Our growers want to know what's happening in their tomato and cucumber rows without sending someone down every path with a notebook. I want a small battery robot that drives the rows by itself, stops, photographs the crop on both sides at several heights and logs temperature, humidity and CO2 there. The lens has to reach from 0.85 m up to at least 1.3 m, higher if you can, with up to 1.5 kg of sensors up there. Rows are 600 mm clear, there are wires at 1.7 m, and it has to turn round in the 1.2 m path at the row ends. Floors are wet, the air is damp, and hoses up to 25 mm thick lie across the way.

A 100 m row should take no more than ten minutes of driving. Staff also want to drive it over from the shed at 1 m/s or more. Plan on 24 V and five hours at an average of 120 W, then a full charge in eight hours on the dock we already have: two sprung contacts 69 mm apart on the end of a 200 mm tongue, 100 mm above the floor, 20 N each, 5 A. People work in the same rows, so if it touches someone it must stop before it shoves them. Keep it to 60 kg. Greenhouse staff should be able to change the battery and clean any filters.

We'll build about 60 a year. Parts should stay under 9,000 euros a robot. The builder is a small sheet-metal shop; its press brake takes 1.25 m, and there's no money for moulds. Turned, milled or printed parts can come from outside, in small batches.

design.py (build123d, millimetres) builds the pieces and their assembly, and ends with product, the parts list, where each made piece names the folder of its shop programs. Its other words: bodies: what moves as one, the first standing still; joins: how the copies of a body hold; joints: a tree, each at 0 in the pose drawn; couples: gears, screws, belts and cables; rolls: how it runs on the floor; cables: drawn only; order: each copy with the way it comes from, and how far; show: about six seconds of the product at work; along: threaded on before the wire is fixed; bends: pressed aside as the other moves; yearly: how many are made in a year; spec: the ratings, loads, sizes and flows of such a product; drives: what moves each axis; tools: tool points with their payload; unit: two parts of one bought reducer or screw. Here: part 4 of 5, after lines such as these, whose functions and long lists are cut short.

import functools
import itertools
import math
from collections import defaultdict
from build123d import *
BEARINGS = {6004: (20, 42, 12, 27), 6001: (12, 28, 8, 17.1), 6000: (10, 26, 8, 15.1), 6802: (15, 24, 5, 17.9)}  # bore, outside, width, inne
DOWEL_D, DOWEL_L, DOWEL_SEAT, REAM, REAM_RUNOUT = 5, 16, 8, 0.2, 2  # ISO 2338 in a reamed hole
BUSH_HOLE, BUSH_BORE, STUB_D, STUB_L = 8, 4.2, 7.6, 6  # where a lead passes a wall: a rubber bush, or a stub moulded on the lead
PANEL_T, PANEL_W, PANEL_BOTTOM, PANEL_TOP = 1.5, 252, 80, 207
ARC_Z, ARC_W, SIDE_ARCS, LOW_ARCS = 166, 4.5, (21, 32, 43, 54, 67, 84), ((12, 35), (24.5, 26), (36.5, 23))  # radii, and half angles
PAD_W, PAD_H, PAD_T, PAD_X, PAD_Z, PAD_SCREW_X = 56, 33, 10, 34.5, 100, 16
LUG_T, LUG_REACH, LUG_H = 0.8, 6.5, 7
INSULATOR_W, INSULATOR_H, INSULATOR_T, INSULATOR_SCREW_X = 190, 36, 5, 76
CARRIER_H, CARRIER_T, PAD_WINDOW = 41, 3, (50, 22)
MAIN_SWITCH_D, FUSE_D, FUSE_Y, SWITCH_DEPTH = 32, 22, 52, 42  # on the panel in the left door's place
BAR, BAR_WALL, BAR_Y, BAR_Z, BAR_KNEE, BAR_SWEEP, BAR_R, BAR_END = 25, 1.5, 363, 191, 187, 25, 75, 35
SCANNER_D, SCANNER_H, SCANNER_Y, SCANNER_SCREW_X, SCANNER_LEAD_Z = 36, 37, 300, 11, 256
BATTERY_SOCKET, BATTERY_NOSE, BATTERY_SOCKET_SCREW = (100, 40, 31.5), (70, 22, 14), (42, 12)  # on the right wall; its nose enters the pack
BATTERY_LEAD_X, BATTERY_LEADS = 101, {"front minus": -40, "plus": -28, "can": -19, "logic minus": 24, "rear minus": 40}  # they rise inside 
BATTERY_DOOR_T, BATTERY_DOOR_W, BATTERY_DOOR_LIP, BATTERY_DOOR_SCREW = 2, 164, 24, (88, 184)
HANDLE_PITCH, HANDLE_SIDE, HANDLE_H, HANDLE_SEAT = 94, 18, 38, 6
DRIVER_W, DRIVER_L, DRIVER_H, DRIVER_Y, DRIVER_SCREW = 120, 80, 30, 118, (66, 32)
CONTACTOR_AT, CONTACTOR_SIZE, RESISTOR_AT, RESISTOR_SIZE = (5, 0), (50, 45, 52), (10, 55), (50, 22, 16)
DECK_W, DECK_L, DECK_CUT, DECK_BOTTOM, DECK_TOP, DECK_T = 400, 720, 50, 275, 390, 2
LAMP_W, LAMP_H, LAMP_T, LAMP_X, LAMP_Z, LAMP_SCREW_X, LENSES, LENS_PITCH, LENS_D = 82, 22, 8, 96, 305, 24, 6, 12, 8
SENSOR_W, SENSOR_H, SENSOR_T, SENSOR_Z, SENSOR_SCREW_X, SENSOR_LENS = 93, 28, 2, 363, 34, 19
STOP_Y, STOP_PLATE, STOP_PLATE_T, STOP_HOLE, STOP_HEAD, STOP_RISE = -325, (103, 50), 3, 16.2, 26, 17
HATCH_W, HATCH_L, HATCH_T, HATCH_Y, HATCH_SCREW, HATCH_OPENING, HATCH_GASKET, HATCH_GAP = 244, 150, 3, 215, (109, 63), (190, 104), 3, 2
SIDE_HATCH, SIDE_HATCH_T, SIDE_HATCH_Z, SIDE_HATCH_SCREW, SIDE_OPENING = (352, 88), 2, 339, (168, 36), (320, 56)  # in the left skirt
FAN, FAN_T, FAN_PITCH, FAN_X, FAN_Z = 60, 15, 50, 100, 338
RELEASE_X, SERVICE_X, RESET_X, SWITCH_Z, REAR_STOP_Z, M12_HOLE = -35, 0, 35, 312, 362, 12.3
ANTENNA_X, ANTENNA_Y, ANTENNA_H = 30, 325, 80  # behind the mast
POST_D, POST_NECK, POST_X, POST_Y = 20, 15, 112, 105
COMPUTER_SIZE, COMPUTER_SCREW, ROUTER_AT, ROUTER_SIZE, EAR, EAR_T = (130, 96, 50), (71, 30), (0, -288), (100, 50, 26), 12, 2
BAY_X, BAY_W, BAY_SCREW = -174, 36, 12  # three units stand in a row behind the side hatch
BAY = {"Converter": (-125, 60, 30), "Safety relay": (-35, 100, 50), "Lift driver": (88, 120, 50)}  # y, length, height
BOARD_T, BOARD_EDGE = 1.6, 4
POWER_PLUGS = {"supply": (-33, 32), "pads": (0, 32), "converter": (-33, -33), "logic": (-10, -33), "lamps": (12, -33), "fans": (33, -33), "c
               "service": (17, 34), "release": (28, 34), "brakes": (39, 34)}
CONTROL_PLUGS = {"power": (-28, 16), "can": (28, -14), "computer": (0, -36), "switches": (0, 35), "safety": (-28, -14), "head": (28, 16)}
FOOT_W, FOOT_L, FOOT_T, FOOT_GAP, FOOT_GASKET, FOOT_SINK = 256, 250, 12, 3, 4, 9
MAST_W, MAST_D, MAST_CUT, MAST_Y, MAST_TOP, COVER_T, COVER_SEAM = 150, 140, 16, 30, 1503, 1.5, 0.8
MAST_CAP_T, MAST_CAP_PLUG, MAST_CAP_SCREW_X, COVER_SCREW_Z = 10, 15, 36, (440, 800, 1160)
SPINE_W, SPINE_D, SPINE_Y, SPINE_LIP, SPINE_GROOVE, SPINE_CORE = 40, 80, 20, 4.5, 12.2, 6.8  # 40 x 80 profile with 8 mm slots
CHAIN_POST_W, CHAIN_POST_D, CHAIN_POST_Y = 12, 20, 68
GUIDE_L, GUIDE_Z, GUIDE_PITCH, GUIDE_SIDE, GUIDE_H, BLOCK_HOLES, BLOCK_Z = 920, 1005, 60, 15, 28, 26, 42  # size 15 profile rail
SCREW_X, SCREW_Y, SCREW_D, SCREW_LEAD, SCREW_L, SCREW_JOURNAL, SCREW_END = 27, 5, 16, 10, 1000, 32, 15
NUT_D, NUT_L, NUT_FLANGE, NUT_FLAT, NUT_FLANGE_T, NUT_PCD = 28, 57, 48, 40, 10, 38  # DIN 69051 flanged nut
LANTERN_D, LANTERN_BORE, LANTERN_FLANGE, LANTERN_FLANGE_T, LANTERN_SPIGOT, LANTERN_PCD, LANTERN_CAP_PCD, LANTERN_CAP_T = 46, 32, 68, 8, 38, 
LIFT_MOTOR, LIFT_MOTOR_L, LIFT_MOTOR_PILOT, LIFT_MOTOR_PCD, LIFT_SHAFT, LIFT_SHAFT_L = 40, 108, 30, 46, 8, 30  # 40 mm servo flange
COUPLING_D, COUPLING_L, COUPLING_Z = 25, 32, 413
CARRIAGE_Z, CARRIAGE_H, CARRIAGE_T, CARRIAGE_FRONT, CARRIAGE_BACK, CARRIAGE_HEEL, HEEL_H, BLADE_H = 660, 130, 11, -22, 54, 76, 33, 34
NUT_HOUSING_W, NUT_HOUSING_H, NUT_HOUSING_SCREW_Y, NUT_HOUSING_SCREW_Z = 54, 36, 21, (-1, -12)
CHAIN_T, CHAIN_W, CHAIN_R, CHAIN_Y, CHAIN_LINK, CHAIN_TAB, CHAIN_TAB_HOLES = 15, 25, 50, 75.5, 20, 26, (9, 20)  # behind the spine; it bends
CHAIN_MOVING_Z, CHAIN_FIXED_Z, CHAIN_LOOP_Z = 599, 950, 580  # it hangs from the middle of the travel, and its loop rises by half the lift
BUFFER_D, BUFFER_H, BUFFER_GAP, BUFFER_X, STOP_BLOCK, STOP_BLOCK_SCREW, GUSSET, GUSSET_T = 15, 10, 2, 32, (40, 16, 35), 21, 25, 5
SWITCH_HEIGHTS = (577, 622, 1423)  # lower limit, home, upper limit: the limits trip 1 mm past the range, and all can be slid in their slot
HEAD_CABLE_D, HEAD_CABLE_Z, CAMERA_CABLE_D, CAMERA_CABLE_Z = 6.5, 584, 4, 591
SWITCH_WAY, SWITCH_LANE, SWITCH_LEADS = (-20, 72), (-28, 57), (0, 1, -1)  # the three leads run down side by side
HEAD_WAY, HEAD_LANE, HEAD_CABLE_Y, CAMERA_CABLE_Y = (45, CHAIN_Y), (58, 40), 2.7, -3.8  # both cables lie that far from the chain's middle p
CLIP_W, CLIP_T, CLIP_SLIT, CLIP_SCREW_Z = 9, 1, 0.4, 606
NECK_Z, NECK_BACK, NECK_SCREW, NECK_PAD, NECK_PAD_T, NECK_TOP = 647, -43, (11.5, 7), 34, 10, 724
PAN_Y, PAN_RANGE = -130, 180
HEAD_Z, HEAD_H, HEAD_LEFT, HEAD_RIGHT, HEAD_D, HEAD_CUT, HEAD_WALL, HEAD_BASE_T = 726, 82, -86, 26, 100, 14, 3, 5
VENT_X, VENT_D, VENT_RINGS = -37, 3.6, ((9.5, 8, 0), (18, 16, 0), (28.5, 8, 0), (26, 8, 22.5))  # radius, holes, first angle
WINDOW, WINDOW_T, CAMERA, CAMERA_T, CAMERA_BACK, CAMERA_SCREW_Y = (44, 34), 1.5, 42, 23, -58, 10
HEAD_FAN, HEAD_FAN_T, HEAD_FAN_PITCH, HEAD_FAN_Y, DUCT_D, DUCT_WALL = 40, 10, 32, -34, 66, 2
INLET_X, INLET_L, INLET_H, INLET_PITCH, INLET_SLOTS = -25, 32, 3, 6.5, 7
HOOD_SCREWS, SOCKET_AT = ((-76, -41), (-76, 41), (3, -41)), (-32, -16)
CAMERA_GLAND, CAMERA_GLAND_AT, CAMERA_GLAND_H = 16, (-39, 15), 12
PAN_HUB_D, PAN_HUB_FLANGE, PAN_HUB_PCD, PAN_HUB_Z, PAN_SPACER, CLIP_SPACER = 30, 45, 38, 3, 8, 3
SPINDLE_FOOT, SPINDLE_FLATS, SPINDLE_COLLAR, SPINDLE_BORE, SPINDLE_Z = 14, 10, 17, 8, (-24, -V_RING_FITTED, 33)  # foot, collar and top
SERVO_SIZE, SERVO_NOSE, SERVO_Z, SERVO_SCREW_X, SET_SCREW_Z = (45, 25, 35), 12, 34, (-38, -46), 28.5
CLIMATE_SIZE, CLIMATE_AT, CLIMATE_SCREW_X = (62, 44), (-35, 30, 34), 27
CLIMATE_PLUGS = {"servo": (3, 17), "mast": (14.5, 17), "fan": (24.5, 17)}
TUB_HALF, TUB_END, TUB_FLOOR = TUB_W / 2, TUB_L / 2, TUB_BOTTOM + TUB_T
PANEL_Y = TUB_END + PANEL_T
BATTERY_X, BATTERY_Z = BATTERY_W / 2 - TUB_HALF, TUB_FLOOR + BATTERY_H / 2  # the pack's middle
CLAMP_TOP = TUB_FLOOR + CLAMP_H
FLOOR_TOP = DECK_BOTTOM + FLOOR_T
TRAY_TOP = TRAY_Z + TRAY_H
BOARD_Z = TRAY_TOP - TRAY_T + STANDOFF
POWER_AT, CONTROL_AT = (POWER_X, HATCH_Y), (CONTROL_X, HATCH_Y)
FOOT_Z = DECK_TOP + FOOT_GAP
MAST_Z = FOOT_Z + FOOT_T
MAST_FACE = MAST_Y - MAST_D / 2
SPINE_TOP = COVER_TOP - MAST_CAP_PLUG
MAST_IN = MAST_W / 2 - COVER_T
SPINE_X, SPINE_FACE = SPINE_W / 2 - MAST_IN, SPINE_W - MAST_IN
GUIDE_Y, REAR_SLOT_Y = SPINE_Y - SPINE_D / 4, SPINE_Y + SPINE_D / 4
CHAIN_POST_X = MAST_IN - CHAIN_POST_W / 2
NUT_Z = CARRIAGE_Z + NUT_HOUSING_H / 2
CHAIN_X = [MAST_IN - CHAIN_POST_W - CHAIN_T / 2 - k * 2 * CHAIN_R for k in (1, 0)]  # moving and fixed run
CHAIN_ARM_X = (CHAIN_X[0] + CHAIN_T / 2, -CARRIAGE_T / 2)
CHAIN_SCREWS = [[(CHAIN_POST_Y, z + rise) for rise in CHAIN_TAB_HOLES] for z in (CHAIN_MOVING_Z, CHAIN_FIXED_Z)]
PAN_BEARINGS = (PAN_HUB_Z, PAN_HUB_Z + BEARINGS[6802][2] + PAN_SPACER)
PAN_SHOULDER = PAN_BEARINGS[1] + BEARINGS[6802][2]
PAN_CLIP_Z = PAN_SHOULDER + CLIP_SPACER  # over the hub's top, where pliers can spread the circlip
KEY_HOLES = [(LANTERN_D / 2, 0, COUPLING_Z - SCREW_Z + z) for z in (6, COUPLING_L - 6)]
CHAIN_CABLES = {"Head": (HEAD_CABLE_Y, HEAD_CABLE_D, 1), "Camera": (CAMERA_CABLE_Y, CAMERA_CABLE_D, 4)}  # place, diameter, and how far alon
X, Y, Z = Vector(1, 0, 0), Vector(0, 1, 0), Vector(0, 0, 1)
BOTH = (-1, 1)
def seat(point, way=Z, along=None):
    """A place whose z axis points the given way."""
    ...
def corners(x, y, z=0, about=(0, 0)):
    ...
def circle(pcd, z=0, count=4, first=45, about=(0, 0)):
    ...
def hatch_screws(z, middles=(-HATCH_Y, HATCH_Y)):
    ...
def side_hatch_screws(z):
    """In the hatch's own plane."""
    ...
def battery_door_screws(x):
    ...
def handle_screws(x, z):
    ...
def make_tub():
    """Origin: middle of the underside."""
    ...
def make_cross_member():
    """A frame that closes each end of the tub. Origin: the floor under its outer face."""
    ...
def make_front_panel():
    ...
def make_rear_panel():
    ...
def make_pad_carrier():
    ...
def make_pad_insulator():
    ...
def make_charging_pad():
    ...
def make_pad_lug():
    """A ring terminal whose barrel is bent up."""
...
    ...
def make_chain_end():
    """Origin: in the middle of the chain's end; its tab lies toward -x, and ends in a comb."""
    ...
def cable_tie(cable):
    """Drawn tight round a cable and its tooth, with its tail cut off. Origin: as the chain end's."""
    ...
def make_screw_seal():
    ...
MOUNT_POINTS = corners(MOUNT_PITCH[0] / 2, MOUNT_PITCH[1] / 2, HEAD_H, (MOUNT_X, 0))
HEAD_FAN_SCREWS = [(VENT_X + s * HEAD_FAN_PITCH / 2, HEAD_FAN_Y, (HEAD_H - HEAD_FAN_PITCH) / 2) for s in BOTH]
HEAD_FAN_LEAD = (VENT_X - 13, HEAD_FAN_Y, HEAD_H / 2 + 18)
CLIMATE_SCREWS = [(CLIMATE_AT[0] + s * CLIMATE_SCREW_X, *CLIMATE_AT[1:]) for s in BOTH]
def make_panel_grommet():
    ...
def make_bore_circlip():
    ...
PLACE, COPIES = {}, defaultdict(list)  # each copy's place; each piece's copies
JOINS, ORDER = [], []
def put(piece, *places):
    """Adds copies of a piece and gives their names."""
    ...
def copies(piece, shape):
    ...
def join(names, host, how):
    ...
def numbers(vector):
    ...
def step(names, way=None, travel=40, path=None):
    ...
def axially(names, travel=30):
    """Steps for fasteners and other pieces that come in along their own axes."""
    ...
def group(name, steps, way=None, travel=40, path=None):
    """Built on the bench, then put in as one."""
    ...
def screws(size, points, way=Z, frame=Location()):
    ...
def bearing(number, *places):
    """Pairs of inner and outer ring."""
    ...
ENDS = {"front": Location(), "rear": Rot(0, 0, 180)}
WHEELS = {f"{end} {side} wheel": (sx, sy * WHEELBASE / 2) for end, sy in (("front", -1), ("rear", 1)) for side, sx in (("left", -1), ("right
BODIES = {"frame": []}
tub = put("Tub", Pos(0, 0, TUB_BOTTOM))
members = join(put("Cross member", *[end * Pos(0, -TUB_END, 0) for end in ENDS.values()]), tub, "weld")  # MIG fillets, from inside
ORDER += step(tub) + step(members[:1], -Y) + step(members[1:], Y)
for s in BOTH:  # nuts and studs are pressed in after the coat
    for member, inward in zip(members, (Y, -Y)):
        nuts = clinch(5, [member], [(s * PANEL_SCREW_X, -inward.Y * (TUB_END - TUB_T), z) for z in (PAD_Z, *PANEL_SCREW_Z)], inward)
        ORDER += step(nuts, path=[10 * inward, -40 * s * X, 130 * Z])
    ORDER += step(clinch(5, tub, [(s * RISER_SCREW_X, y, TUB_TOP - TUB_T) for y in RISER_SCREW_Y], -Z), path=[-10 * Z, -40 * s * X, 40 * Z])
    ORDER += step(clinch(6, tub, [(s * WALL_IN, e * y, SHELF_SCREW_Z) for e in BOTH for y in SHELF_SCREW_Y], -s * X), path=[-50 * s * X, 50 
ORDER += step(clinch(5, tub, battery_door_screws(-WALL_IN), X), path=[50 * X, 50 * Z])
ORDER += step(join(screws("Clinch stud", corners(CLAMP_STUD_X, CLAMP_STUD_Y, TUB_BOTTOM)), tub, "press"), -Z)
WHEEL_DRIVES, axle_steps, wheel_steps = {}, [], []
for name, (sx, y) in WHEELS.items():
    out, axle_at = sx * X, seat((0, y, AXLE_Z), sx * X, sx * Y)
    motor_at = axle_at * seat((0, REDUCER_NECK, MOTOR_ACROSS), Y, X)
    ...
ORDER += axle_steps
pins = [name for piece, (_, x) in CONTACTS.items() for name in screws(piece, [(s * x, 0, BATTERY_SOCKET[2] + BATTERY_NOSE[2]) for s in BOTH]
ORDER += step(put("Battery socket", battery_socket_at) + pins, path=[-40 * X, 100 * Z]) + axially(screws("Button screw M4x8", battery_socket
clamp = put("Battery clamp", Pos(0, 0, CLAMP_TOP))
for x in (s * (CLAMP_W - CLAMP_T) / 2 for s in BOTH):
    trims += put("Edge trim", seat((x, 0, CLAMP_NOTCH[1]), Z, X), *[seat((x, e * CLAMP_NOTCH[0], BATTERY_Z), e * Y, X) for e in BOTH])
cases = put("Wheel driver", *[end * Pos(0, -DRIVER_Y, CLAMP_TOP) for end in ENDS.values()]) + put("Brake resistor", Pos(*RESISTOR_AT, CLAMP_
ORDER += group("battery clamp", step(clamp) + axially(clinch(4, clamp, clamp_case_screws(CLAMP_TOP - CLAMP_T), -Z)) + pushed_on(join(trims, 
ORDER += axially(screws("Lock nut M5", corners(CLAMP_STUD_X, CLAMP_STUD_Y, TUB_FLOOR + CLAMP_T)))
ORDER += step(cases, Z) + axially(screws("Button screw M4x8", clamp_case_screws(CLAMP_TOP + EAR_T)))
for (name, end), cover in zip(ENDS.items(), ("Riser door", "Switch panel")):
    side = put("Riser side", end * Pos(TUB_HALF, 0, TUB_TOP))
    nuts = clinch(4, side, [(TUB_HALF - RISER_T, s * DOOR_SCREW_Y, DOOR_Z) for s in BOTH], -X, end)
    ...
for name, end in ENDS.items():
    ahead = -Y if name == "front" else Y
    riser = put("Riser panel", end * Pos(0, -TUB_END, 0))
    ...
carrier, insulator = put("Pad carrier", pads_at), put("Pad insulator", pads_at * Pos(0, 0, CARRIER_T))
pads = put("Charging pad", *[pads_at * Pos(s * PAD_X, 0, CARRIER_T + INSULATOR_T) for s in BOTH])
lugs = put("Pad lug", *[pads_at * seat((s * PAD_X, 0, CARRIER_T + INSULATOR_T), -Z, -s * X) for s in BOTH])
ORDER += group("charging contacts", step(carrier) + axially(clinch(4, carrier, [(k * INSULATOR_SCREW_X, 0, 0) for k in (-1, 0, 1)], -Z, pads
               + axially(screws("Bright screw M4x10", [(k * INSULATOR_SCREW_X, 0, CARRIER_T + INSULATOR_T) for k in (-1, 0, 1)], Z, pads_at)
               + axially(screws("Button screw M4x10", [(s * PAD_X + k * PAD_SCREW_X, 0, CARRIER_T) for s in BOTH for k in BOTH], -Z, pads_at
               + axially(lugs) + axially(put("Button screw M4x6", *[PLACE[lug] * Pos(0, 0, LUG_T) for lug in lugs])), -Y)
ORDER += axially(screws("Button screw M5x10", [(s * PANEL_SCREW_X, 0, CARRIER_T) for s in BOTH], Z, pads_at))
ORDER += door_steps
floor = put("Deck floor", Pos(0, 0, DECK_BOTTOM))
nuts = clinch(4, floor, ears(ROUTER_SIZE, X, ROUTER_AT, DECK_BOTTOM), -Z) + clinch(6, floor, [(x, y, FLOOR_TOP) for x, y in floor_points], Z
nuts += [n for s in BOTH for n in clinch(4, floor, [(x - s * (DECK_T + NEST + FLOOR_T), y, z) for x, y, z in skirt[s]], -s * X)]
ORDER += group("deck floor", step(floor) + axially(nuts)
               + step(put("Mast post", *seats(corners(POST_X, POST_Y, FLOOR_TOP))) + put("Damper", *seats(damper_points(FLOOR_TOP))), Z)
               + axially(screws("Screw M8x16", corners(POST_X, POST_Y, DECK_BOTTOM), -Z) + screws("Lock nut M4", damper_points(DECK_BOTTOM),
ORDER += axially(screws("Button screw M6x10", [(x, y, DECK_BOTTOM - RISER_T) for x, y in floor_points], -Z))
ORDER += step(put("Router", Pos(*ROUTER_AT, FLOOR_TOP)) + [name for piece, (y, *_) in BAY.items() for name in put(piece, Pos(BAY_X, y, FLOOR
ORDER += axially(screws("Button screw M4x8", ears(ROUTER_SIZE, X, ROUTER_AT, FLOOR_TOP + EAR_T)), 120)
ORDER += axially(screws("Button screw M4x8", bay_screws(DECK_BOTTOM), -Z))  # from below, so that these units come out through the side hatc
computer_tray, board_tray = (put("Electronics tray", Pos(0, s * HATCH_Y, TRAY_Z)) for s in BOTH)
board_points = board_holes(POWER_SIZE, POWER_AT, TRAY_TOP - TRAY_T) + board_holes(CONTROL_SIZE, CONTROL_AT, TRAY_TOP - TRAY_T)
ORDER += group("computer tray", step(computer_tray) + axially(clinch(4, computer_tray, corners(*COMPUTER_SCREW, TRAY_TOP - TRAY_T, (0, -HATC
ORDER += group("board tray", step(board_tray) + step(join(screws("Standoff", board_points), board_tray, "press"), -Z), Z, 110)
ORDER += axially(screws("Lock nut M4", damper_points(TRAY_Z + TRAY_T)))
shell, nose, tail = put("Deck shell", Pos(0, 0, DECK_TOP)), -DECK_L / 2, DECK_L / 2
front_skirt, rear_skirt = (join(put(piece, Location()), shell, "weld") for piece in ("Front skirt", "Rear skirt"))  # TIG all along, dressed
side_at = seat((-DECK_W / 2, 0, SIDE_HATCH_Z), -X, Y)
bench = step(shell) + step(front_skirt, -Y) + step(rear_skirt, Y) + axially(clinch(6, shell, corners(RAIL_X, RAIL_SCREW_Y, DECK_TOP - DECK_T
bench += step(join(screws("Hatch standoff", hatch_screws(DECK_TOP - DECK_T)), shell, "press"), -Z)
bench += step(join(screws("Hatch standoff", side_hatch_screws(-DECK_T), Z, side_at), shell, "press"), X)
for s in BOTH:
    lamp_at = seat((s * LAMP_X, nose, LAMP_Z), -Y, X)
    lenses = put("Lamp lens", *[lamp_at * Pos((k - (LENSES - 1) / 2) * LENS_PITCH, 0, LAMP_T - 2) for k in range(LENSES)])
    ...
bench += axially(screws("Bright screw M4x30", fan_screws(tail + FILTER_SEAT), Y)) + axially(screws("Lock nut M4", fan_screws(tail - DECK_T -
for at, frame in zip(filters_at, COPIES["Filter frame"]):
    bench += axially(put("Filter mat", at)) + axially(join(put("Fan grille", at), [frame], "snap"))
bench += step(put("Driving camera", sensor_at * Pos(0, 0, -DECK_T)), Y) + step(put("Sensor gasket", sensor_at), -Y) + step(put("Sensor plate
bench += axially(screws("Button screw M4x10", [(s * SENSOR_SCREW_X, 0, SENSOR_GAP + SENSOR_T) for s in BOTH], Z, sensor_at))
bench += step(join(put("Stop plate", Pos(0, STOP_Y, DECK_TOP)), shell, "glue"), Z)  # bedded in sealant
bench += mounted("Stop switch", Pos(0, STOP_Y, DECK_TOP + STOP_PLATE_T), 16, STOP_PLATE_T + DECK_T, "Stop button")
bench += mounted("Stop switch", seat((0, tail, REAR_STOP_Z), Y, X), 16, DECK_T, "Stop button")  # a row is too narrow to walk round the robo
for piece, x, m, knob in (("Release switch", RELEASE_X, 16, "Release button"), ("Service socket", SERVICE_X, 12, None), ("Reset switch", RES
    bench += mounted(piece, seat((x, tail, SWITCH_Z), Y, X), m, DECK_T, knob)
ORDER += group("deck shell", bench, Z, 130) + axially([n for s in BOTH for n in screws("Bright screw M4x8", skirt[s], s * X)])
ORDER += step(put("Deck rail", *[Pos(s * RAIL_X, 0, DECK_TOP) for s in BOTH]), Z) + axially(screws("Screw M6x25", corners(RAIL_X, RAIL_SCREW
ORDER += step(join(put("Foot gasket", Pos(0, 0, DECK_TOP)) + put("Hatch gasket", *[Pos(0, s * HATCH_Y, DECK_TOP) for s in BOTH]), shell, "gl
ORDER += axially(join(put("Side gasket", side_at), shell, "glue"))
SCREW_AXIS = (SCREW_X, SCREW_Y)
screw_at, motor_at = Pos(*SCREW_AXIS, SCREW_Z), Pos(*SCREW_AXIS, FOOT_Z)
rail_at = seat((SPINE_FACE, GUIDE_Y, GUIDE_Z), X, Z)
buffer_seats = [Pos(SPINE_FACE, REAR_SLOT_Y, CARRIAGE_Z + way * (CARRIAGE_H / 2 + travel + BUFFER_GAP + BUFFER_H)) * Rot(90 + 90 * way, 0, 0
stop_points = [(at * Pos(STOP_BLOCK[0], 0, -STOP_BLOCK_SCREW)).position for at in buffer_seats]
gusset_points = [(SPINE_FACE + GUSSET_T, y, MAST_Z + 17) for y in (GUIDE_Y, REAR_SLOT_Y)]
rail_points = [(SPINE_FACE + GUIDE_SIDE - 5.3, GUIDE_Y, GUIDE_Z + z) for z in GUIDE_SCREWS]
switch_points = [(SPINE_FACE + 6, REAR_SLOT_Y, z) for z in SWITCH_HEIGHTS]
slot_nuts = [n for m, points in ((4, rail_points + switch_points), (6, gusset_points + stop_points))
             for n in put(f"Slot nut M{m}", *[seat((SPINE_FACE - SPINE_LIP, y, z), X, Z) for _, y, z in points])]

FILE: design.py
slot_nuts += put("Slot nut M4", *[seat((SPINE_LIP - MAST_IN, REAR_SLOT_Y, z), -X, Z) for z in COVER_SCREW_Z])
foot = put("Foot plate", Pos(0, 0, FOOT_Z))
bench = step(foot) + axially(put("Switch gland", seat((*SWITCH_WAY, FOOT_Z), -Z, X)) + put("Head gland", seat((*HEAD_WAY, FOOT_Z), -Z, X)))
bench += axially(join(screws("Dowel", spine_dowels(MAST_Z - DOWEL_SEAT)), foot, "press")) + step(put("Spine", Pos(SPINE_X, SPINE_Y, MAST_Z)), Z) + axially(screws("Screw M8x30", spine_cores(FOOT_Z), -Z))
bench += step(slot_nuts, Z, 1100) + step(put("Gusset", *[Pos(SPINE_FACE, y, MAST_Z) for y in (GUIDE_Y, REAR_SLOT_Y)]), X)
bench += axially(screws("Screw M6x16", [(SPINE_FACE + 17, y, MAST_Z + GUSSET_T) for y in (GUIDE_Y, REAR_SLOT_Y)]) + screws("Screw M6x16", gusset_points, X))
# The dowels set the rail's height over the screw. Sideways it floats on its nuts, and is tightened as the carriage is run from end to end.
bench += step(put("Guide rail", rail_at), X) + axially(screws("Screw M4x20", rail_points, X))
blocks = put("Guide block", *[seat((SPINE_FACE, GUIDE_Y, CARRIAGE_Z + s * BLOCK_Z), X, Z) for s in BOTH])
bench += step(blocks, Z, 900) + step(put("Lift switch", *[seat((SPINE_FACE, REAR_SLOT_Y, z), X, -Z) for z in SWITCH_HEIGHTS]) + put("Stop block", *buffer_seats), X)
bench += axially(screws("Screw M4x16", switch_points, X) + screws("Screw M6x50", stop_points, X), 60) + axially(put("Buffer", *[at * Pos(BUFFER_X, 0, 0) for at in buffer_seats]), 15)
carriage = put("Carriage", Pos(0, 0, CARRIAGE_Z))
block_points = [(CARRIAGE_T / 2 - 3, y, z) for s in BOTH for y, z, _ in corners(BLOCK_HOLES / 2, BLOCK_HOLES / 2, 0, (GUIDE_Y, CARRIAGE_Z + s * BLOCK_Z))]
block_screws = screws("Screw M4x12", block_points, X)
cable_clip, clip_screw = put("Cable clip", Pos(0, GUIDE_Y, 0)), screws("Button screw M4x10", [(CARRIAGE_T / 2 + 2 * CLIP_T, GUIDE_Y, CLIP_SCREW_Z)], X)
chain_arm = put("Chain arm", Pos(0, *CHAIN_SCREWS[0][0]))
arm_screws = screws("Screw M4x20", [(CARRIAGE_T / 2, y, z) for y, z in CHAIN_SCREWS[0]], X)
bench += step(carriage, X) + axially(block_screws) + step(chain_arm, Y) + axially(arm_screws) + step(cable_clip, X, 20) + axially(clip_screw)

ball_screw, ball_nut, nut_housing = put("Ball screw", screw_at), put("Ball nut", Pos(*SCREW_AXIS, NUT_Z)), put("Nut housing", Pos(*SCREW_AXIS, CARRIAGE_Z))
nut_screws = screws("Screw M5x20", circle(NUT_PCD, NUT_Z + NUT_FLANGE_T, about=SCREW_AXIS))
lantern, lantern_cap, slotted_nut = put("Screw housing", screw_at), put("Screw housing cap", screw_at), put("Slotted nut", screw_at * Pos(0, 0, -2 * BEARINGS[6001][2]))
upper, lower = bearing(6001, *[screw_at * Pos(0, 0, -k * BEARINGS[6001][2]) for k in (1, 2)])
(floating,) = bearing(6000, screw_at * Pos(0, 0, SCREW_L))
join([upper[0], lower[0], floating[0]], ball_screw, "press")
join([upper[1], lower[1]], lantern, "press")
collar = join(put("Seal collar", screw_at), ball_screw, "glue")  # retaining compound seals its bore
screw_seal = join(put("Screw seal", screw_at * seat((0, 0, LANTERN_CAP_T), -Z)), collar, "press")
top_clip = join(put("Circlip 10", screw_at * Pos(0, 0, SCREW_L + BEARINGS[6000][2])), ball_screw, "snap")
coupling = join(put("Coupling", Pos(*SCREW_AXIS, COUPLING_Z)), ball_screw, "clamp")
lift_motor, lift_rotor, lift_brake, lift_encoder = (put(part, motor_at) for part in ("Lift motor", "Lift rotor", "Lift brake", "Lift encoder"))
join(coupling, lift_rotor, "clamp")
bench += group("ball screw", step(ball_screw + ball_nut) + step(nut_housing, -Z, 260) + axially(nut_screws) + step(collar, -Z, 70) + step(screw_seal, -Z, 65) + step(lantern_cap, -Z, 60)
               + step(upper, -Z, 55) + step(lower, -Z, 50) + step(slotted_nut, -Z) + step(lantern, -Z, 60) + axially(screws("Screw M4x12", circle(LANTERN_CAP_PCD, LANTERN_CAP_T), Z, screw_at))
               + step(coupling, -Z, 50) + step(floating, Z) + step(top_clip, Z), path=[5 * Z, 80 * X])
housing_screws = screws("Screw M5x50", [(SCREW_X + NUT_FLAT / 2, SCREW_Y + s * NUT_HOUSING_SCREW_Y, CARRIAGE_Z + z) for s in BOTH for z in NUT_HOUSING_SCREW_Z], X)
bench += axially(screws("Screw M5x20", circle(LANTERN_PCD, FOOT_Z, first=0, about=SCREW_AXIS), -Z)) + axially(housing_screws, 60)
bench += step(lift_motor + lift_rotor + lift_brake + lift_encoder, -Z) + axially(screws("Screw M4x16", circle(LIFT_MOTOR_PCD, -6, count=2), -Z, motor_at))
bench += axially(join(screws("Blanking plug", KEY_HOLES, X, screw_at), lantern, "press"), 15)  # once the coupling is clamped
chain = put("Cable chain", Pos(0, CHAIN_Y, 0))
chain_ends = put("Chain end", *[Pos(x, CHAIN_Y, z) * Rot(0, 180, 0) for x, z in zip(CHAIN_X, (CHAIN_MOVING_Z, CHAIN_FIXED_Z))])
bench += group("cable chain", step(put("Chain post", Pos(CHAIN_POST_X, CHAIN_POST_Y, MAST_Z))) + step(chain + chain_ends, -X)
               + axially(screws("Button screw M4x10", [(MAST_IN - CHAIN_POST_W - 2, y, z) for y, z in CHAIN_SCREWS[1]], -X), 15), Y, 80)
chain_screws = screws("Button screw M4x10", [(CHAIN_ARM_X[0] - 2, y, z) for y, z in CHAIN_SCREWS[0]], -X)
bench += axially(screws("Screw M5x25", [(CHAIN_POST_X, CHAIN_POST_Y, FOOT_Z)], -Z) + chain_screws)
ties = [join([put(f"{cable} cable tie", PLACE[end])[0] for cable in CHAIN_CABLES], [end], "tie") for end in chain_ends]

bench += [{"put": [tie], "in_place": "tied"} for pair in ties for tie in pair]
cap = put("Mast cap", Pos(0, MAST_Y, SPINE_TOP))
bench += group("mast cap", step(cap) + axially(join(screws("Dowel", spine_dowels(SPINE_TOP + DOWEL_SEAT), -Z), cap, "press")), Z)
bench += axially(screws("Screw M8x35", spine_cores(MAST_TOP - 8.5)) + screws("Screw M5x30", [(CHAIN_POST_X, CHAIN_POST_Y, MAST_TOP - 5.5)]), 45)
ORDER += group("mast", bench, Z, 130) + axially(screws("Sealing ring", corners(POST_X, POST_Y, MAST_Z - FOOT_SINK))) + axially(screws("Screw M8x20", corners(POST_X, POST_Y, MAST_Z - FOOT_SINK + 1)))
for s, side in zip(BOTH, ("Left", "Right")):
    cover = put(side + " cover", Pos(0, MAST_Y, MAST_Z))
    ORDER += group(side.lower() + " cover", step(cover) + step(join(put(side + " brush", Pos(0, MAST_FACE + COVER_T, 0)), cover, "glue"), Y, 20), s * X, 100)
    ORDER += axially(screws("Bright screw M4x10", [(s * MAST_W / 2, CHAIN_POST_Y if s > 0 else REAR_SLOT_Y, z) for z in COVER_SCREW_Z], s * X))
ORDER += axially([n for e in BOTH for n in screws("Bright screw M3x8", [(s * MAST_CAP_SCREW_X, MAST_Y + e * MAST_D / 2, SPINE_TOP + MAST_CAP_PLUG / 2) for s in BOTH], e * Y)])
BODIES["lift screw"] = ball_screw + upper[:1] + lower[:1] + floating[:1] + slotted_nut + collar + screw_seal + top_clip + coupling + lift_rotor

# ---------------------------------------------------------------- neck and head
head_at, pad_at = Pos(0, PAN_Y, HEAD_Z), seat((0, NECK_BACK, NECK_Z), -Y, X)
pad, pad_screws = put("Neck pad", pad_at), screws("Screw M5x16", [(0, s * 9, NECK_PAD_T - 5.5) for s in BOTH], Z, pad_at)
neck = put("Neck", Location())
spindle = join(put("Pan spindle", head_at), neck, "glue")  # epoxy fills the play of its flats
neck_insert = join(screws("Insert M4", [(0, 0, SPINDLE_Z[0])], Z, head_at), neck, "press")
spindle_screw = screws("Screw M4x25", [(0, 0, SPINDLE_Z[0] + 20)], Z, head_at)
v_ring = join(put("V-ring", head_at), spindle, "press")
lower, upper = bearing(6802, *[head_at * Pos(0, 0, z) for z in PAN_BEARINGS])
pan_spacer = put("Pan spacer", head_at * Pos(0, 0, PAN_BEARINGS[0] + BEARINGS[6802][2]))
clip_spacer = put("Clip spacer", head_at * Pos(0, 0, PAN_SHOULDER))
pan_clip = join(put("Circlip 15", head_at * Pos(0, 0, PAN_CLIP_Z)), spindle, "snap")
servo_output, grub = put("Pan servo output", head_at), screws("Set screw", [(0, -7, SET_SCREW_Z)], -Y, head_at)
neck_screws = screws("Screw M4x20", corners(*NECK_SCREW, NECK_PAD_T + 12), Z, pad_at)
BODIES["carriage"] = (blocks + carriage + block_screws + ball_nut + nut_housing + nut_screws + housing_screws + chain_arm + arm_screws + chain_ends[:1] + ties[0] + chain_screws + cable_clip + clip_screw
                      + pad + pad_screws + neck + spindle + neck_insert + spindle_screw + v_ring + lower[:1] + upper[:1] + pan_spacer + clip_spacer + pan_clip + servo_output + grub + neck_screws)
before_head = set(PLACE)
base, hood, pan_hub, servo = (put(part, head_at) for part in ("Head base", "Head hood", "Pan hub", "Pan servo"))
join([lower[0], upper[0]], spindle, "press")
join([lower[1], upper[1]], pan_hub, "press")
servo_points, hood_points = [(x, 0, SERVO_Z) for x in SERVO_SCREW_X], [(x, y, HEAD_BASE_T) for x, y in HOOD_SCREWS]
inserts = [n for points, way in ((circle(PAN_HUB_PCD, HEAD_BASE_T) + servo_points, Z), (HEAD_FAN_SCREWS, -Y), (CLIMATE_SCREWS, Y)) for n in screws("Insert M3", points, way, head_at)]
# Air comes in through the filter and the slots behind, meets the climate sensors first, passes over the bulkhead to camera and servo, and leaves through the fan's duct.
socket_at, fan_at = head_at * seat((*SOCKET_AT, 0), -Z), head_at * seat((VENT_X, HEAD_FAN_Y - HEAD_FAN_T, HEAD_H / 2), Y, X)
socket = put("Head socket", socket_at)
bench = step(base) + axially(join(inserts, base, "press"), 10)
bench += axially(socket) + axially(screws("Nut M12", [(*SOCKET_AT, HEAD_BASE_T)], Z, head_at), 10)
bench += axially(put("Camera gland", head_at * seat((*CAMERA_GLAND_AT, 0), -Z, X))) + axially(screws("Gland nut", [(*CAMERA_GLAND_AT, HEAD_BASE_T)], Z, head_at), 10)
bench += step(put("Head camera", head_at * seat((CAMERA_BACK, 0, HEAD_H / 2), -X, Y)), -X) + axially(screws("Screw M3x8", [(CAMERA_BACK + 4, s * CAMERA_SCREW_Y, HEAD_H / 2) for s in BOTH], X, head_at))
bench += group("pan hub", step(pan_hub) + step(upper, -Z) + step(pan_spacer + put("Hub spacer", PLACE[pan_spacer[0]]), -Z) + step(lower, -Z), Z) + axially(screws("Screw M3x8", circle(PAN_HUB_PCD, HEAD_BASE_T + 4), Z, head_at))
bench += step(put("Head fan", fan_at) + put("Head fan rotor", fan_at), -Y) + axially(screws("Button screw M3x16", [(x, y - HEAD_FAN_T, z) for x, y, z in HEAD_FAN_SCREWS], -Y, head_at))
bench += step(put("Climate board", head_at * seat(CLIMATE_AT, Y, -X)), Y) + axially(screws("Button screw M3x6", [(x, y + BOARD_T, z) for x, y, z in CLIMATE_SCREWS], Y, head_at))
ORDER += step(pad, -Y) + axially(pad_screws) + group("neck", step(neck) + axially(neck_insert) + step(spindle, Z) + axially(spindle_screw, 60) + step(v_ring, Z, 45), -Y) + axially(neck_screws)
ORDER += group("head", bench, Z, 60) + step(clip_spacer, Z, 20) + step(pan_clip, Z, 20) + step(servo + servo_output, Z)
ORDER += axially(screws("Screw M3x8", [(x, y, z + 3) for x, y, z in servo_points], Z, head_at)) + axially(grub, 10)
window = join(put("Window", head_at * seat((HEAD_LEFT, 0, HEAD_H / 2), X, Y)), hood, "glue")
inlet_at = head_at * seat((INLET_X, HEAD_D / 2, HEAD_H / 2), Y, -X)  # the head parks at 180 degrees, where the grille faces ahead and can be pulled off
mat, grille = put("Filter mat", inlet_at), join(put("Fan grille", inlet_at), hood, "snap")
hood_inserts = join(screws("Insert M3", hood_points, -Z, head_at) + screws("Insert M4", MOUNT_POINTS, Z, head_at), hood, "press")
ORDER += group("hood", step(hood) + axially(hood_inserts, 10) + step(window, -X) + axially(mat) + axially(grille), Z, 80)
ORDER += axially(screws("Bright screw M3x10", [(x, y, 0) for x, y in HOOD_SCREWS], -Z, head_at)) + axially(put("Head plug", socket_at), 15)
BODIES["head"] = [name for name in PLACE if name not in before_head] + lower[1:] + upper[1:]

# ---------------------------------------------------------------- boards, hatches, wheels and battery
# The computer and both boards go in through the hatches.
ORDER += step(put("Computer", Pos(0, -HATCH_Y, TRAY_TOP)) + put("Power board", Pos(*POWER_AT, BOARD_Z)) + put("Controller board", Pos(*CONTROL_AT, BOARD_Z)), Z, 120)
ORDER += axially(screws("Button screw M4x6", corners(*COMPUTER_SCREW, TRAY_TOP + EAR_T, (0, -HATCH_Y))) + screws("Button screw M3x6", [(x, y, BOARD_Z + BOARD_T) for x, y, _ in board_points]), 70)
ORDER += step(put("Hatch", *[Pos(0, s * HATCH_Y, DECK_TOP + HATCH_GAP) for s in BOTH]), Z, 25) + axially(screws("Nylon washer", hatch_screws(DECK_TOP + HATCH_GAP + HATCH_T)))
hatch_points = hatch_screws(DECK_TOP + HATCH_GAP + HATCH_T + 0.8)
ORDER += axially(screws("Button screw M4x10", [p for p in hatch_points if abs(p[1]) > HATCH_Y]) + screws("Bright screw M4x10", [p for p in hatch_points if abs(p[1]) < HATCH_Y]))
# The lift's leads are plugged in through the side hatch before it is shut.
ORDER += axially(put("Side hatch", side_at * Pos(0, 0, HATCH_GAP))) + axially(screws("Bright screw M4x6", side_hatch_screws(HATCH_GAP + SIDE_HATCH_T), Z, side_at))
ORDER += wheel_steps
# The pack goes in last. To change it, two screws are undone and it is drawn out by its handle, between the left tyres.
door_face = -TUB_HALF - BATTERY_DOOR_T
bench = step(put("Battery", Pos(BATTERY_X, 0, TUB_FLOOR))) + step(put("Battery door", Location()), -X) + axially(put("Battery handle", seat((door_face, 0, BATTERY_Z), -X, Y)))
ORDER += group("battery", bench + axially(screws("Screw M6x16", handle_screws(door_face - HANDLE_SEAT, BATTERY_Z), -X), 50), -X, 350)
ORDER += axially(screws("Button screw M5x10", battery_door_screws(door_face), -X))


def bends(d, body, points):
    """A run through these corners, each rounded to a little over three diameters."""
    points, through = [Vector(p) for p in points], []
    ways = [(b - a).normalized() for a, b in itertools.pairwise(points)]
    for corner, (before, after) in zip(points[1:], itertools.pairwise(ways)):
        back = 3.1 * d * math.tan(math.radians(before.get_angle(after)) / 2)
        through += [(corner - before * back, before), (corner + after * back, after)]
    return [[body, numbers(p), numbers(way)] for p, way in [(points[0], ways[0]), *through, (points[-1], ways[-1])]]


def lead(d, colour, *points, body="frame"):
    return {"d": d, "finish": colour + " rubber", "through": bends(d, body, points)}


def cores(d, count, *points):
    """Single cores in the head, side by side at their plug's 2 mm pitch: plus, minus, and the bus pair."""
    colours = ("red", "black", "white", "blue")
    return [lead(d, colours[k], *[p + X * (2 * k + 1 - count) for p in in_head(*points)], body="head") for k in range(count)]


def plug(board, name, rise=0, shift=0):
    """A connector on a board of the tray, or a point that far above it."""
    at, plugs = {"power": (POWER_AT, POWER_PLUGS), "control": (CONTROL_AT, CONTROL_PLUGS)}[board]
    return at[0] + plugs[name][0] + shift, at[1] + plugs[name][1], BOARD_Z + BOARD_T + rise


def rising(board, name, z, shift=0):
    """From a connector straight up to that height."""
    return plug(board, name, 11 if name in ("supply", "pads", "converter") else 0, shift), plug(board, name, z - BOARD_Z - BOARD_T, shift)


def onto(piece, x, y, z):
    """From that height down into a socket on top of a unit behind the side hatch."""
    middle, _, high = BAY[piece]
    return (BAY_X + x, middle + y, z), (BAY_X + x, middle + y, FLOOR_TOP + high)


def onto_driver(x, y, z):
    """From that height down into a socket on top of a wheel driver."""
    return (x, y, z), (x, y, CLAMP_TOP + DRIVER_H)


def from_battery(name, z):
    """From the battery's socket straight up to that height."""
    return (BATTERY_LEAD_X, BATTERY_LEADS[name], BATTERY_Z + BATTERY_SOCKET[1] / 2), (BATTERY_LEAD_X, BATTERY_LEADS[name], z)


def in_head(*points):
    return [Vector(p) + Vector(0, PAN_Y, HEAD_Z) for p in points]


def through_the_mast(d, aside, low, deck_z, *deck):
    """From the slot, under the carriage and over its heel into the chain; from the chain's fixed end down before the post, and through the foot plate into the deck."""
    (x0, x1), y, over, turn = CHAIN_X, CHAIN_Y + aside, CHAIN_MOVING_Z + 56, CHAIN_FIXED_Z + 50 + aside
    lane, gland_at = (HEAD_LANE[0], HEAD_LANE[1] - aside), (HEAD_WAY[0], HEAD_WAY[1] - aside)
    carriage = bends(d, "carriage", [(0, MAST_FACE, low), (0, 13, low), (13, 26, low), (13, y, low), (13, y, over), (x0, y, over), (x0, y, CHAIN_MOVING_Z)])
    loop = [["frame", [x0, y, CHAIN_LOOP_Z], [0, 0, -1]], ["frame", [x0 + CHAIN_R, y, CHAIN_LOOP_Z - CHAIN_R], [1, 0, 0]]]
    return carriage + loop + bends(d, "frame", [(x1, y, CHAIN_LOOP_Z), (x1, y, turn), (*lane, turn), (*lane, 500), (*gland_at, 435), (*gland_at, deck_z), *deck])


def down_the_mast(z, k):
    """From a lift switch along the spine to its gland."""
    (x, y), lane = SWITCH_LANE, 3.5 * k
    aside = [(x, y, z - 15), (x + lane, y, z - 35)] if k else []
    return (x, REAR_SLOT_Y + 7, z), (x, y, z), *aside, (x + lane, y, 480), (SWITCH_WAY[0] + 4 * k, SWITCH_WAY[1], 440)


def from_climate(name):
    """From a plug of the climate board, over the bulkhead."""
    x, z = CLIMATE_AT[0] - CLIMATE_PLUGS[name][0], CLIMATE_AT[2] + CLIMATE_PLUGS[name][1]
    return (x, CLIMATE_AT[1] + BOARD_T, z), (x, 42, z), (x, 42, 66), (x, 20, 66)


TERMINALS = SWITCH_DEPTH - TUB_HALF - PANEL_T  # the backs of the main switch and both fuse holders
LUG_X, LUG_Y = PAD_X - LUG_REACH, LUG_H - PANEL_Y - CARRIER_T - INSULATOR_T
EDGE_LEAD = {e: [(0, e * (BAR_Y + BAR / 2 - STUB_L), BAR_Z), (0, e * 335, BAR_Z), (0, e * 285, ARC_Z)] for e in BOTH}
# Between their ends, the leads are tied to adhesive mounts every 150 mm; these are left out
# Leads of scanners, edges, lamps and lift switches are threaded through their holes first, and get their plugs then.
CABLES = [
    # supply; each lug has 20 mm or more of straight lead behind it
    lead(6, "red", *from_battery("plus", 233), (70, -28, 233), (30, -FUSE_Y, 233), (TERMINALS, -FUSE_Y, 233)),
    *[lead(6, "red", (TERMINALS, s * FUSE_Y, 245), (-45, s * FUSE_Y, 245), (-45, s * 10, 245), (TERMINALS, s * 10, 245)) for s in BOTH],
    lead(6, "red", (TERMINALS, 10, 233), (-20, 10, 233)),
    *[lead(6, "red", (30, e * 10, 237), (118, e * 10, 237), (118, e * 98, 237), (60, e * 98, 237)) for e in BOTH],
    *[lead(6, "black", *from_battery(name + " minus", 225), (BATTERY_LEAD_X, e * 98, 225), (60, e * 98, 225)) for e, name in zip(BOTH, ENDS)],
    lead(5, "grey", (-10, RESISTOR_AT[1], CLAMP_TOP + RESISTOR_SIZE[2]), (-10, RESISTOR_AT[1], 270), *onto_driver(-10, 102, 270)),
    lead(4.5, "red", (-60, 98, 237), (-100, 98, 237), (-100, 98, 266), (-100, 160, 266), (-100, 160, 350), (-166, 160, 350), *onto("Lift driver", 8, -8, 350)),
    lead(4.5, "black", (-60, 98, 225), (-96, 98, 225), (-96, 48, 225), (-64, 48, 225), (-64, 80, 225), (-64, 80, 350), *onto("Lift driver", -8, -8, 350)),
    lead(4, "red", (TERMINALS, FUSE_Y, 233), (-44, 52, 233), (-44, 52, 368), (-72.5, 52, 368), *rising("power", "supply", 368, -2.5)[::-1]),
    lead(4, "black", *from_battery("logic minus", 258), (62, 42, 258), (62, 42, 374), (-67.5, 42, 374), *rising("power", "supply", 374, 2.5)[::-1]),
    lead(4, "grey", *rising("power", "converter", 368), (-44, 182, 368), (-44, -52, 368), (-174, -52, 368), *onto("Converter", 0, 18, 368)),
    lead(4, "grey", *onto("Converter", 8, -10, 360)[::-1], (-166, -215, 360), (-65, -HATCH_Y, 360)),

    lead(3.5, "grey", *onto("Converter", -8, -10, 328)[::-1], (-182, -285, 328), (-30, -285, 328), (-30, -285, 303.5)),
    lead(3.5, "red", (-LUG_X, LUG_Y, PAD_Z), (-LUG_X, -251.6, PAD_Z), (-28, -251.6, 168), (-88, -251.6, 168), (-88, -120, 168), (-88, -120, 200), (-88, -24, 200), (-88, -24, 227),
         (-64, -24, 227), (-64, 0, 227), (TERMINALS, 0, 227)),
    lead(3.5, "red", (TERMINALS, 0, 252), (-39.5, 0, 252), (-39.5, 56, 252), (-39.5, 56, 366), *rising("power", "pads", 366, -2.5)[::-1]),
    lead(3.5, "black", (LUG_X, LUG_Y, PAD_Z), (LUG_X, -251.6, PAD_Z), (28, -251.6, 286), (-12, -251.6, 286), (-12, 52, 286), (-34.5, 52, 286), (-34.5, 52, 366), *rising("power", "pads", 366, 2.5)[::-1]),
    # drives: phases with the brake's pair, encoders, CAN
    *[lead(10, "dark grey", (87 * s, y, 230), (121 * s, y, 230), (121 * s, math.copysign(138, y), 230), (60 * s, math.copysign(138, y), 230)) for s, y in WHEELS.values()],
    *[lead(4.5, "green", (77 * s, y, 315), (96 * s, y, 315), (96 * s, y, 250), (96 * s, math.copysign(114, y), 238), (60 * s, math.copysign(114, y), 238)) for s, y in WHEELS.values()],
    lead(8, "dark grey", (-2, SCREW_Y, 353), (-50, SCREW_Y, 353), (-110, 58, 372), *onto("Lift driver", 0, -30, 372)),
    lead(4, "green", (4, SCREW_Y, 297.5), (-44, 5, 297.5), (-44, 5, 348), (-166, 5, 348), *onto("Lift driver", 8, -48, 348)),
    lead(4, "purple", *rising("control", "can", 380), (-182, 201, 380), *onto("Lift driver", -8, 48, 380)),
    lead(4, "purple", *onto("Lift driver", 8, 40, 348)[::-1], (-128, 128, 348), (-128, 90, 348), *onto_driver(-20, 90, 348)),
    lead(4, "purple", *onto_driver(20, 90, 274)[::-1], *onto_driver(20, -90, 274)),
    lead(4, "purple", *onto_driver(-20, -90, 262)[::-1], (-20, -62, 262), *from_battery("can", 262)[::-1]),
    lead(3, "black", *down_the_mast(SWITCH_HEIGHTS[0], SWITCH_LEADS[0]), (-20, 72, 348), (-20, 168, 348), (55, 168, 348), (55, 168, 368), *rising("control", "switches", 368)[::-1]),
    lead(3, "black", *down_the_mast(SWITCH_HEIGHTS[1], SWITCH_LEADS[1]), (-16, 72, 344), (-16, 164, 344), (61, 164, 344), (61, 164, 364), *rising("control", "switches", 364, 6)[::-1]),
    lead(3, "black", *down_the_mast(SWITCH_HEIGHTS[2], SWITCH_LEADS[2]), (-24, 72, 352), (-24, 168, 352), (49, 168, 352), (49, 168, 372), *rising("control", "switches", 372, -6)[::-1]),
    # stop circuit and brake release
    lead(3.5, "yellow", (0, STOP_Y, 361), (0, -325, 326), (0, -156, 326), (0, -156, 352), (0, -75, 352), *onto("Safety relay", -8, -40, 352)),
    lead(3.5, "yellow", (0, 328, REAR_STOP_Z), (0, 298, 362), (-166, 298, 362), (-166, 185, 362), (-166, 160, 380), *onto("Safety relay", 8, 24, 380)),
    lead(3.5, "yellow", (SERVICE_X, 342, SWITCH_Z + 2.5), (0, 312, 314.5), (0, 312, 343), (-148, 312, 343), (-148, -51, 343), *onto("Safety relay", 0, -16, 343)),
    lead(3.5, "yellow", (RESET_X, 332, SWITCH_Z), (35, 296, 312), (35, 296, 345), (35, 264, 345), (-80, 264, 345), (-80, 264, 368), (-80, 68, 368), (-182, 68, 368), *onto("Safety relay", -8, 24, 368)),
    lead(3.5, "yellow", *EDGE_LEAD[-1], (0, -248, 166), (0, -248, 252), (0, -75, 252), (0, -75, 348), *onto("Safety relay", 8, -40, 348)),
    lead(3.5, "yellow", *EDGE_LEAD[1], (0, 244, 166), (-88, 244, 166), (-88, 156, 166), (-88, 156, 356), (-88, 5, 356), *onto("Safety relay", 8, 40, 356)),
    lead(3.5, "yellow", *onto("Safety relay", 8, -8, 348)[::-1], (-124, -43, 348), (-124, -43, 284), (-124, -4, 284), (-10, -4, 284), (-10, -4, CLAMP_TOP + CONTACTOR_SIZE[2])),
    lead(4, "yellow", *onto("Safety relay", 8, 8, 348)[::-1], (-140, -27, 348), (-140, -27, 282), (-140, 90, 282), *onto_driver(-40, 90, 282)),
    lead(4, "yellow", *onto_driver(40, 90, 268)[::-1], *onto_driver(40, -90, 268)),
    lead(3.5, "yellow", *onto("Safety relay", -8, 40, 348)[::-1], *onto("Lift driver", -8, -48, 348)),
    # the relay's instant outputs: quick stop and choice of safe speed to the rear driver and on to the front one, and quick stop to the lift's
    lead(3.5, "yellow", *onto("Safety relay", 8, -24, 348)[::-1], (-132, -59, 348), (-132, -59, 291), (-132, 90, 291), *onto_driver(-30, 90, 291)),
    lead(3.5, "yellow", *onto_driver(30, 90, 274)[::-1], *onto_driver(30, -90, 274)),
    lead(3.5, "yellow", *onto("Safety relay", 0, 40, 348)[::-1], *onto("Lift driver", 0, -48, 348)),
    lead(3.5, "grey", *rising("power", "logic", 372), (-47, 252, 372), (-76, 252, 372), (-76, -43, 372), *onto("Safety relay", -8, -8, 372)),
    lead(3.5, "grey", *rising("control", "safety", 380), (27, 120, 380), (-160, 120, 380), (-160, -27, 380), *onto("Safety relay", -8, 8, 380)),
    lead(3.5, "grey", (RELEASE_X, 332, SWITCH_Z), (-35, 284, 312), (-35, 284, 368), (-35, 249, 368), *rising("power", "release", 368)[::-1]),
    lead(3.5, "grey", (SERVICE_X, 342, SWITCH_Z - 2.5), (0, 276, 309.5), (-20, 276, 368), *rising("power", "service", 368)[::-1]),
    # the brake release goes to the rear driver, and is looped on to the front one
    lead(3.5, "grey", *rising("power", "brakes", 372), (-32, 249, 372), (-32, 170, 372), (-52, 140, 372), *onto_driver(-52, 104, 372)),
    lead(3.5, "grey", *onto_driver(52, 104, 268)[::-1], *onto_driver(52, -104, 268)),
    # control, lamps, fans and data
    lead(3.5, "grey", *rising("power", "control", 370), *rising("control", "power", 370)[::-1]),
    lead(3, "black", *rising("power", "lamps", 364, -2.5), (-27.5, 100, 364), (-27.5, 100, 384), (-96, 100, 384), (-96, -336, 384), (-96, -336, 305), (-LAMP_X, STUB_L - DECK_L / 2, LAMP_Z)),
    lead(3, "black", *rising("power", "lamps", 384, 2.5), (72, 182, 384), (72, -336, 384), (96, -336, 384), (96, -336, 305), (LAMP_X, STUB_L - DECK_L / 2, LAMP_Z)),
    lead(2.5, "black", *rising("power", "fans", 366, -2.5), (-6.5, 320, 366), (-114, 320, 366), (-FAN_X - 14, 343, 366)),
    lead(2.5, "black", *rising("power", "fans", 366, 2.5), (40, 182, 366), (40, 264, 366), (114, 264, 366), (FAN_X + 14, 343, 366)),
    lead(5, "blue", (65, -230, 350), (85, -230, 350), (85, -285, 350), (25, -285, 350), (25, -285, 303.5)),
    lead(4, "black", (-65, -230, SENSOR_Z), (-85, -230, SENSOR_Z), (-85, -290, SENSOR_Z), (-25, -315, SENSOR_Z), (-25, -340, SENSOR_Z)),
    lead(4, "black", (0, 17 - SCANNER_Y, SCANNER_LEAD_Z), (0, -240, 256), (0, -240, 324), (-96, -240, 324), (-96, -141, 324), (-96, -141, 350), (-40, -141, 350), (-40, -167, 350)),
    lead(4, "black", (0, SCANNER_Y - 17, SCANNER_LEAD_Z), (0, 160, 256), (0, 160, 300), (56, 160, 300), (56, -141, 300), (56, -141, 350), (56, -167, 350)),
    lead(4, "black", *rising("control", "computer", 366), (28, 179, 366), (28, 50, 366), (28, 50, 336), (84, 50, 336), (84, -215, 336), (84, -215, 362), (65, -HATCH_Y, 362)),
    lead(3, "black", (-ANTENNA_X, ANTENNA_Y, 376), (-30, 325, 293), (-8, 325, 293), (-8, -256, 293), (68, -256, 293), (68, -296, 293), (50, -296, 293)),
    lead(3, "black", (ANTENNA_X, ANTENNA_Y, 376), (30, 325, 326), (30, 240, 326), (88, 240, 326), (88, -280, 326), (68, -280, 326), (68, -280, 293), (50, -280, 293)),
    # head: 12 V with RS-485, and the camera's USB, both made for drag chains, each with a drip loop that is long enough for the whole pan
    {"d": HEAD_CABLE_D, "finish": "black rubber", "through": [
        ["head", [SOCKET_AT[0], PAN_Y + SOCKET_AT[1], HEAD_Z - 28], [0, 0, -1]], ["carriage", [-50, -130, 618], [0, 0.3, -1]], ["carriage", [-14, -98, 555], [1, 0.6, 0]],
        ["carriage", [5, -70, 572], [0.05, 0.75, 0.65]],
        *through_the_mast(HEAD_CABLE_D, HEAD_CABLE_Y, HEAD_CABLE_Z, 340, (90, 73, 340), (90, 130, 340), (83, 150, 382), *rising("control", "head", 382)[::-1])]},
    {"d": CAMERA_CABLE_D, "finish": "purple rubber", "through": [
        *bends(CAMERA_CABLE_D, "head", in_head((CAMERA_BACK, 18.5, 41), (CAMERA_GLAND_AT[0], 18.5, 41), (*CAMERA_GLAND_AT, 18), (*CAMERA_GLAND_AT, -14))),
        ["carriage", [-37, -136, 652], [0, -0.3, -1]], ["carriage", [-20, -124, 598], [0.5, 0.8, -0.3]],
        *through_the_mast(CAMERA_CABLE_D, CAMERA_CABLE_Y, CAMERA_CABLE_Z, 351, (84, 79, 351), (84, -200, 351), (65, -200, 351))]},
    *cores(1.5, 4, *from_climate("mast"), (-48, -14, 62), (-43, -17, 40), (*SOCKET_AT, 22), (*SOCKET_AT, 11)),
    *cores(1.5, 4, *from_climate("servo"), (-27, 20, 48), (-27, 12.5, 48)),
    *cores(1.5, 2, *from_climate("fan"), (-59, -18, 66), (HEAD_FAN_LEAD[0], -27, HEAD_FAN_LEAD[2]), HEAD_FAN_LEAD),
]

if __name__ == "__main__":
    assembly = Compound(children=[
        *copies("Tub", make_tub()),  # Tub
        *copies("Cross member", make_cross_member()),  # Cross member
        *copies("Reducer", make_reducer()),  # Reducer
        *copies("Reducer output", make_reducer_output()),  # Reducer output
        *copies("Reducer input", make_reducer_input()),  # Reducer input
        *copies("Wheel motor", make_wheel_motor()),  # Wheel motor
        *copies("Wheel rotor", make_wheel_rotor()),  # Wheel rotor
        *copies("Wheel brake", make_wheel_brake()),  # Wheel brake
        *copies("Wheel encoder", make_wheel_encoder()),  # Wheel encoder
        *copies("Bearing housing", make_bearing_housing()),  # Bearing housing
        *copies("Axle", make_axle()),  # Axle
        *copies("Wheel hub", make_wheel_hub()),  # Wheel hub
        *copies("Axle washer", make_axle_washer()),  # Axle washer
        *copies("Axle spacer", make_axle_spacer()),  # Axle spacer
        *copies("Housing spacer", make_housing_spacer()),  # Housing spacer
        *copies("Key", make_key()),  # Key
        *copies("Lip seal", make_lip_seal()),  # Lip seal
        *copies("Bore circlip", make_bore_circlip()),  # Bore circlip
        *copies("Rim", make_rim()),  # Rim
        *copies("Tyre", make_tyre()),  # Tyre
        *copies("Battery clamp", make_battery_clamp()),  # Battery clamp
        *copies("Edge trim", make_edge_trim()),  # Edge trim
        *copies("Battery socket", make_battery_socket()),  # Battery socket
        *copies("Battery contact", contact_pin("Battery contact")),  # Battery contact
        *copies("Data contact", contact_pin("Data contact")),  # Data contact
        *copies("Battery door", make_battery_door()),  # Battery door
        *copies("Battery handle", make_battery_handle()),  # Battery handle
        *copies("Wheel driver", make_wheel_driver()),  # Wheel driver
        *copies("Fuse holder", make_fuse_holder()),  # Fuse holder
        *copies("Logic fuse holder", make_fuse_holder()),  # Logic fuse holder
        *copies("Brake resistor", make_brake_resistor()),  # Brake resistor
        *copies("Contactor", make_contactor()),  # Contactor
        *copies("Battery", make_battery()),  # Battery
        *copies("Riser side", make_riser_side()),  # Riser side
        *copies("Riser door", make_riser_door()),  # Riser door
        *copies("Switch panel", make_switch_panel()),  # Switch panel
        *copies("Riser panel", make_riser_panel()),  # Riser panel
        *copies("Panel grommet", make_panel_grommet()),  # Panel grommet
        *copies("Front panel", make_front_panel()),  # Front panel
        *copies("Bumper bar", make_bumper_bar()),  # Bumper bar
        *copies("Bumper arm", make_bumper_arm()),  # Bumper arm
        *copies("Tube plug", make_tube_plug()),  # Tube plug
        *copies("Safety edge", make_safety_edge()),  # Safety edge
        *copies("Bumper shelf", make_bumper_shelf()),  # Bumper shelf
        *copies("Rear panel", make_rear_panel()),  # Rear panel
        *copies("Pad carrier", make_pad_carrier()),  # Pad carrier
        *copies("Pad insulator", make_pad_insulator()),  # Pad insulator
        *copies("Charging pad", make_charging_pad()),  # Charging pad
        *copies("Pad lug", make_pad_lug()),  # Pad lug
        *copies("Scanner box", make_scanner_box()),  # Scanner box
        *copies("Scanner", make_scanner()),  # Scanner
        *copies("Deck floor", make_deck_floor()),  # Deck floor
        *copies("Mast post", make_mast_post()),  # Mast post
        *copies("Damper", make_damper()),  # Damper
        *copies("Router", make_router()),  # Router
        *copies("Lift driver", make_lift_driver()),  # Lift driver
        *copies("Safety relay", make_safety_relay()),  # Safety relay
        *copies("Converter", make_converter()),  # Converter
        *copies("Electronics tray", make_electronics_tray()),  # Electronics tray
        *copies("Deck shell", make_deck_shell()),  # Deck shell
        *copies("Front skirt", make_front_skirt()),  # Front skirt
        *copies("Rear skirt", make_rear_skirt()),  # Rear skirt
        *copies("Lamp lens", make_lamp_lens()),  # Lamp lens
        *copies("Lamp", make_lamp()),  # Lamp
        *copies("Deck fan", make_deck_fan()),  # Deck fan
        *copies("Deck fan rotor", make_deck_fan_rotor()),  # Deck fan rotor
        *copies("Filter frame", make_filter_frame()),  # Filter frame
        *copies("Filter mat", make_filter_mat()),  # Filter mat
        *copies("Fan grille", make_fan_grille()),  # Fan grille
        *copies("Antenna", make_antenna()),  # Antenna
        *copies("Driving camera", make_driving_camera()),  # Driving camera
        *copies("Sensor gasket", make_sensor_gasket()),  # Sensor gasket
        *copies("Sensor plate", make_sensor_plate()),  # Sensor plate
        *copies("Stop plate", make_stop_plate()),  # Stop plate
        *copies("Stop switch", make_stop_switch()),  # Stop switch
        *copies("Stop button", make_stop_button()),  # Stop button
        *copies("Main switch", make_main_switch()),  # Main switch
        *copies("Main knob", make_main_knob()),  # Main knob
        *copies("Reset switch", make_push_switch()),  # Reset switch
        *copies("Reset button", make_push_button()),  # Reset button
        *copies("Release switch", make_push_switch()),  # Release switch
        *copies("Release button", make_push_button()),  # Release button
        *copies("Service socket", make_service_socket()),  # Service socket
        *copies("Deck rail", make_deck_rail()),  # Deck rail
        *copies("Foot gasket", make_foot_gasket()),  # Foot gasket
        *copies("Hatch gasket", make_hatch_gasket()),  # Hatch gasket
        *copies("Side gasket", make_side_gasket()),  # Side gasket
        *copies("Foot plate", make_foot_plate()),  # Foot plate
        *copies("Switch gland", make_switch_gland()),  # Switch gland
        *copies("Head gland", make_head_gland()),  # Head gland
        *copies("Spine", make_spine()),  # Spine
        *copies("Gusset", make_gusset()),  # Gusset
        *copies("Guide rail", make_guide_rail()),  # Guide rail
        *copies("Guide block", make_guide_block()),  # Guide block
        *copies("Lift switch", make_lift_switch()),  # Lift switch
        *copies("Stop block", make_stop_block()),  # Stop block
        *copies("Buffer", make_buffer()),  # Buffer
        *copies("Carriage", make_carriage()),  # Carriage
        *copies("Cable clip", make_cable_clip()),  # Cable clip
        *copies("Ball screw", make_ball_screw()),  # Ball screw
        *copies("Ball nut", make_ball_nut()),  # Ball nut
        *copies("Nut housing", make_nut_housing()),  # Nut housing
        *copies("Screw housing", make_screw_housing()),  # Screw housing
        *copies("Screw housing cap", make_screw_housing_cap()),  # Screw housing cap
        *copies("Blanking plug", make_blanking_plug()),  # Blanking plug
        *copies("Seal collar", make_seal_collar()),  # Seal collar
        *copies("Screw seal", make_screw_seal()),  # Screw seal
        *copies("Slotted nut", make_slotted_nut()),  # Slotted nut
        *copies("Coupling", make_coupling()),  # Coupling
        *copies("Lift motor", make_lift_motor()),  # Lift motor
        *copies("Lift rotor", make_lift_rotor()),  # Lift rotor
        *copies("Lift brake", make_lift_brake()),  # Lift brake
        *copies("Lift encoder", make_lift_encoder()),  # Lift encoder
        *copies("Cable chain", make_cable_chain()),  # Cable chain
        *copies("Chain end", make_chain_end()),  # Chain end
        *copies("Head cable tie", cable_tie("Head")),  # Head cable tie
        *copies("Camera cable tie", cable_tie("Camera")),  # Camera cable tie
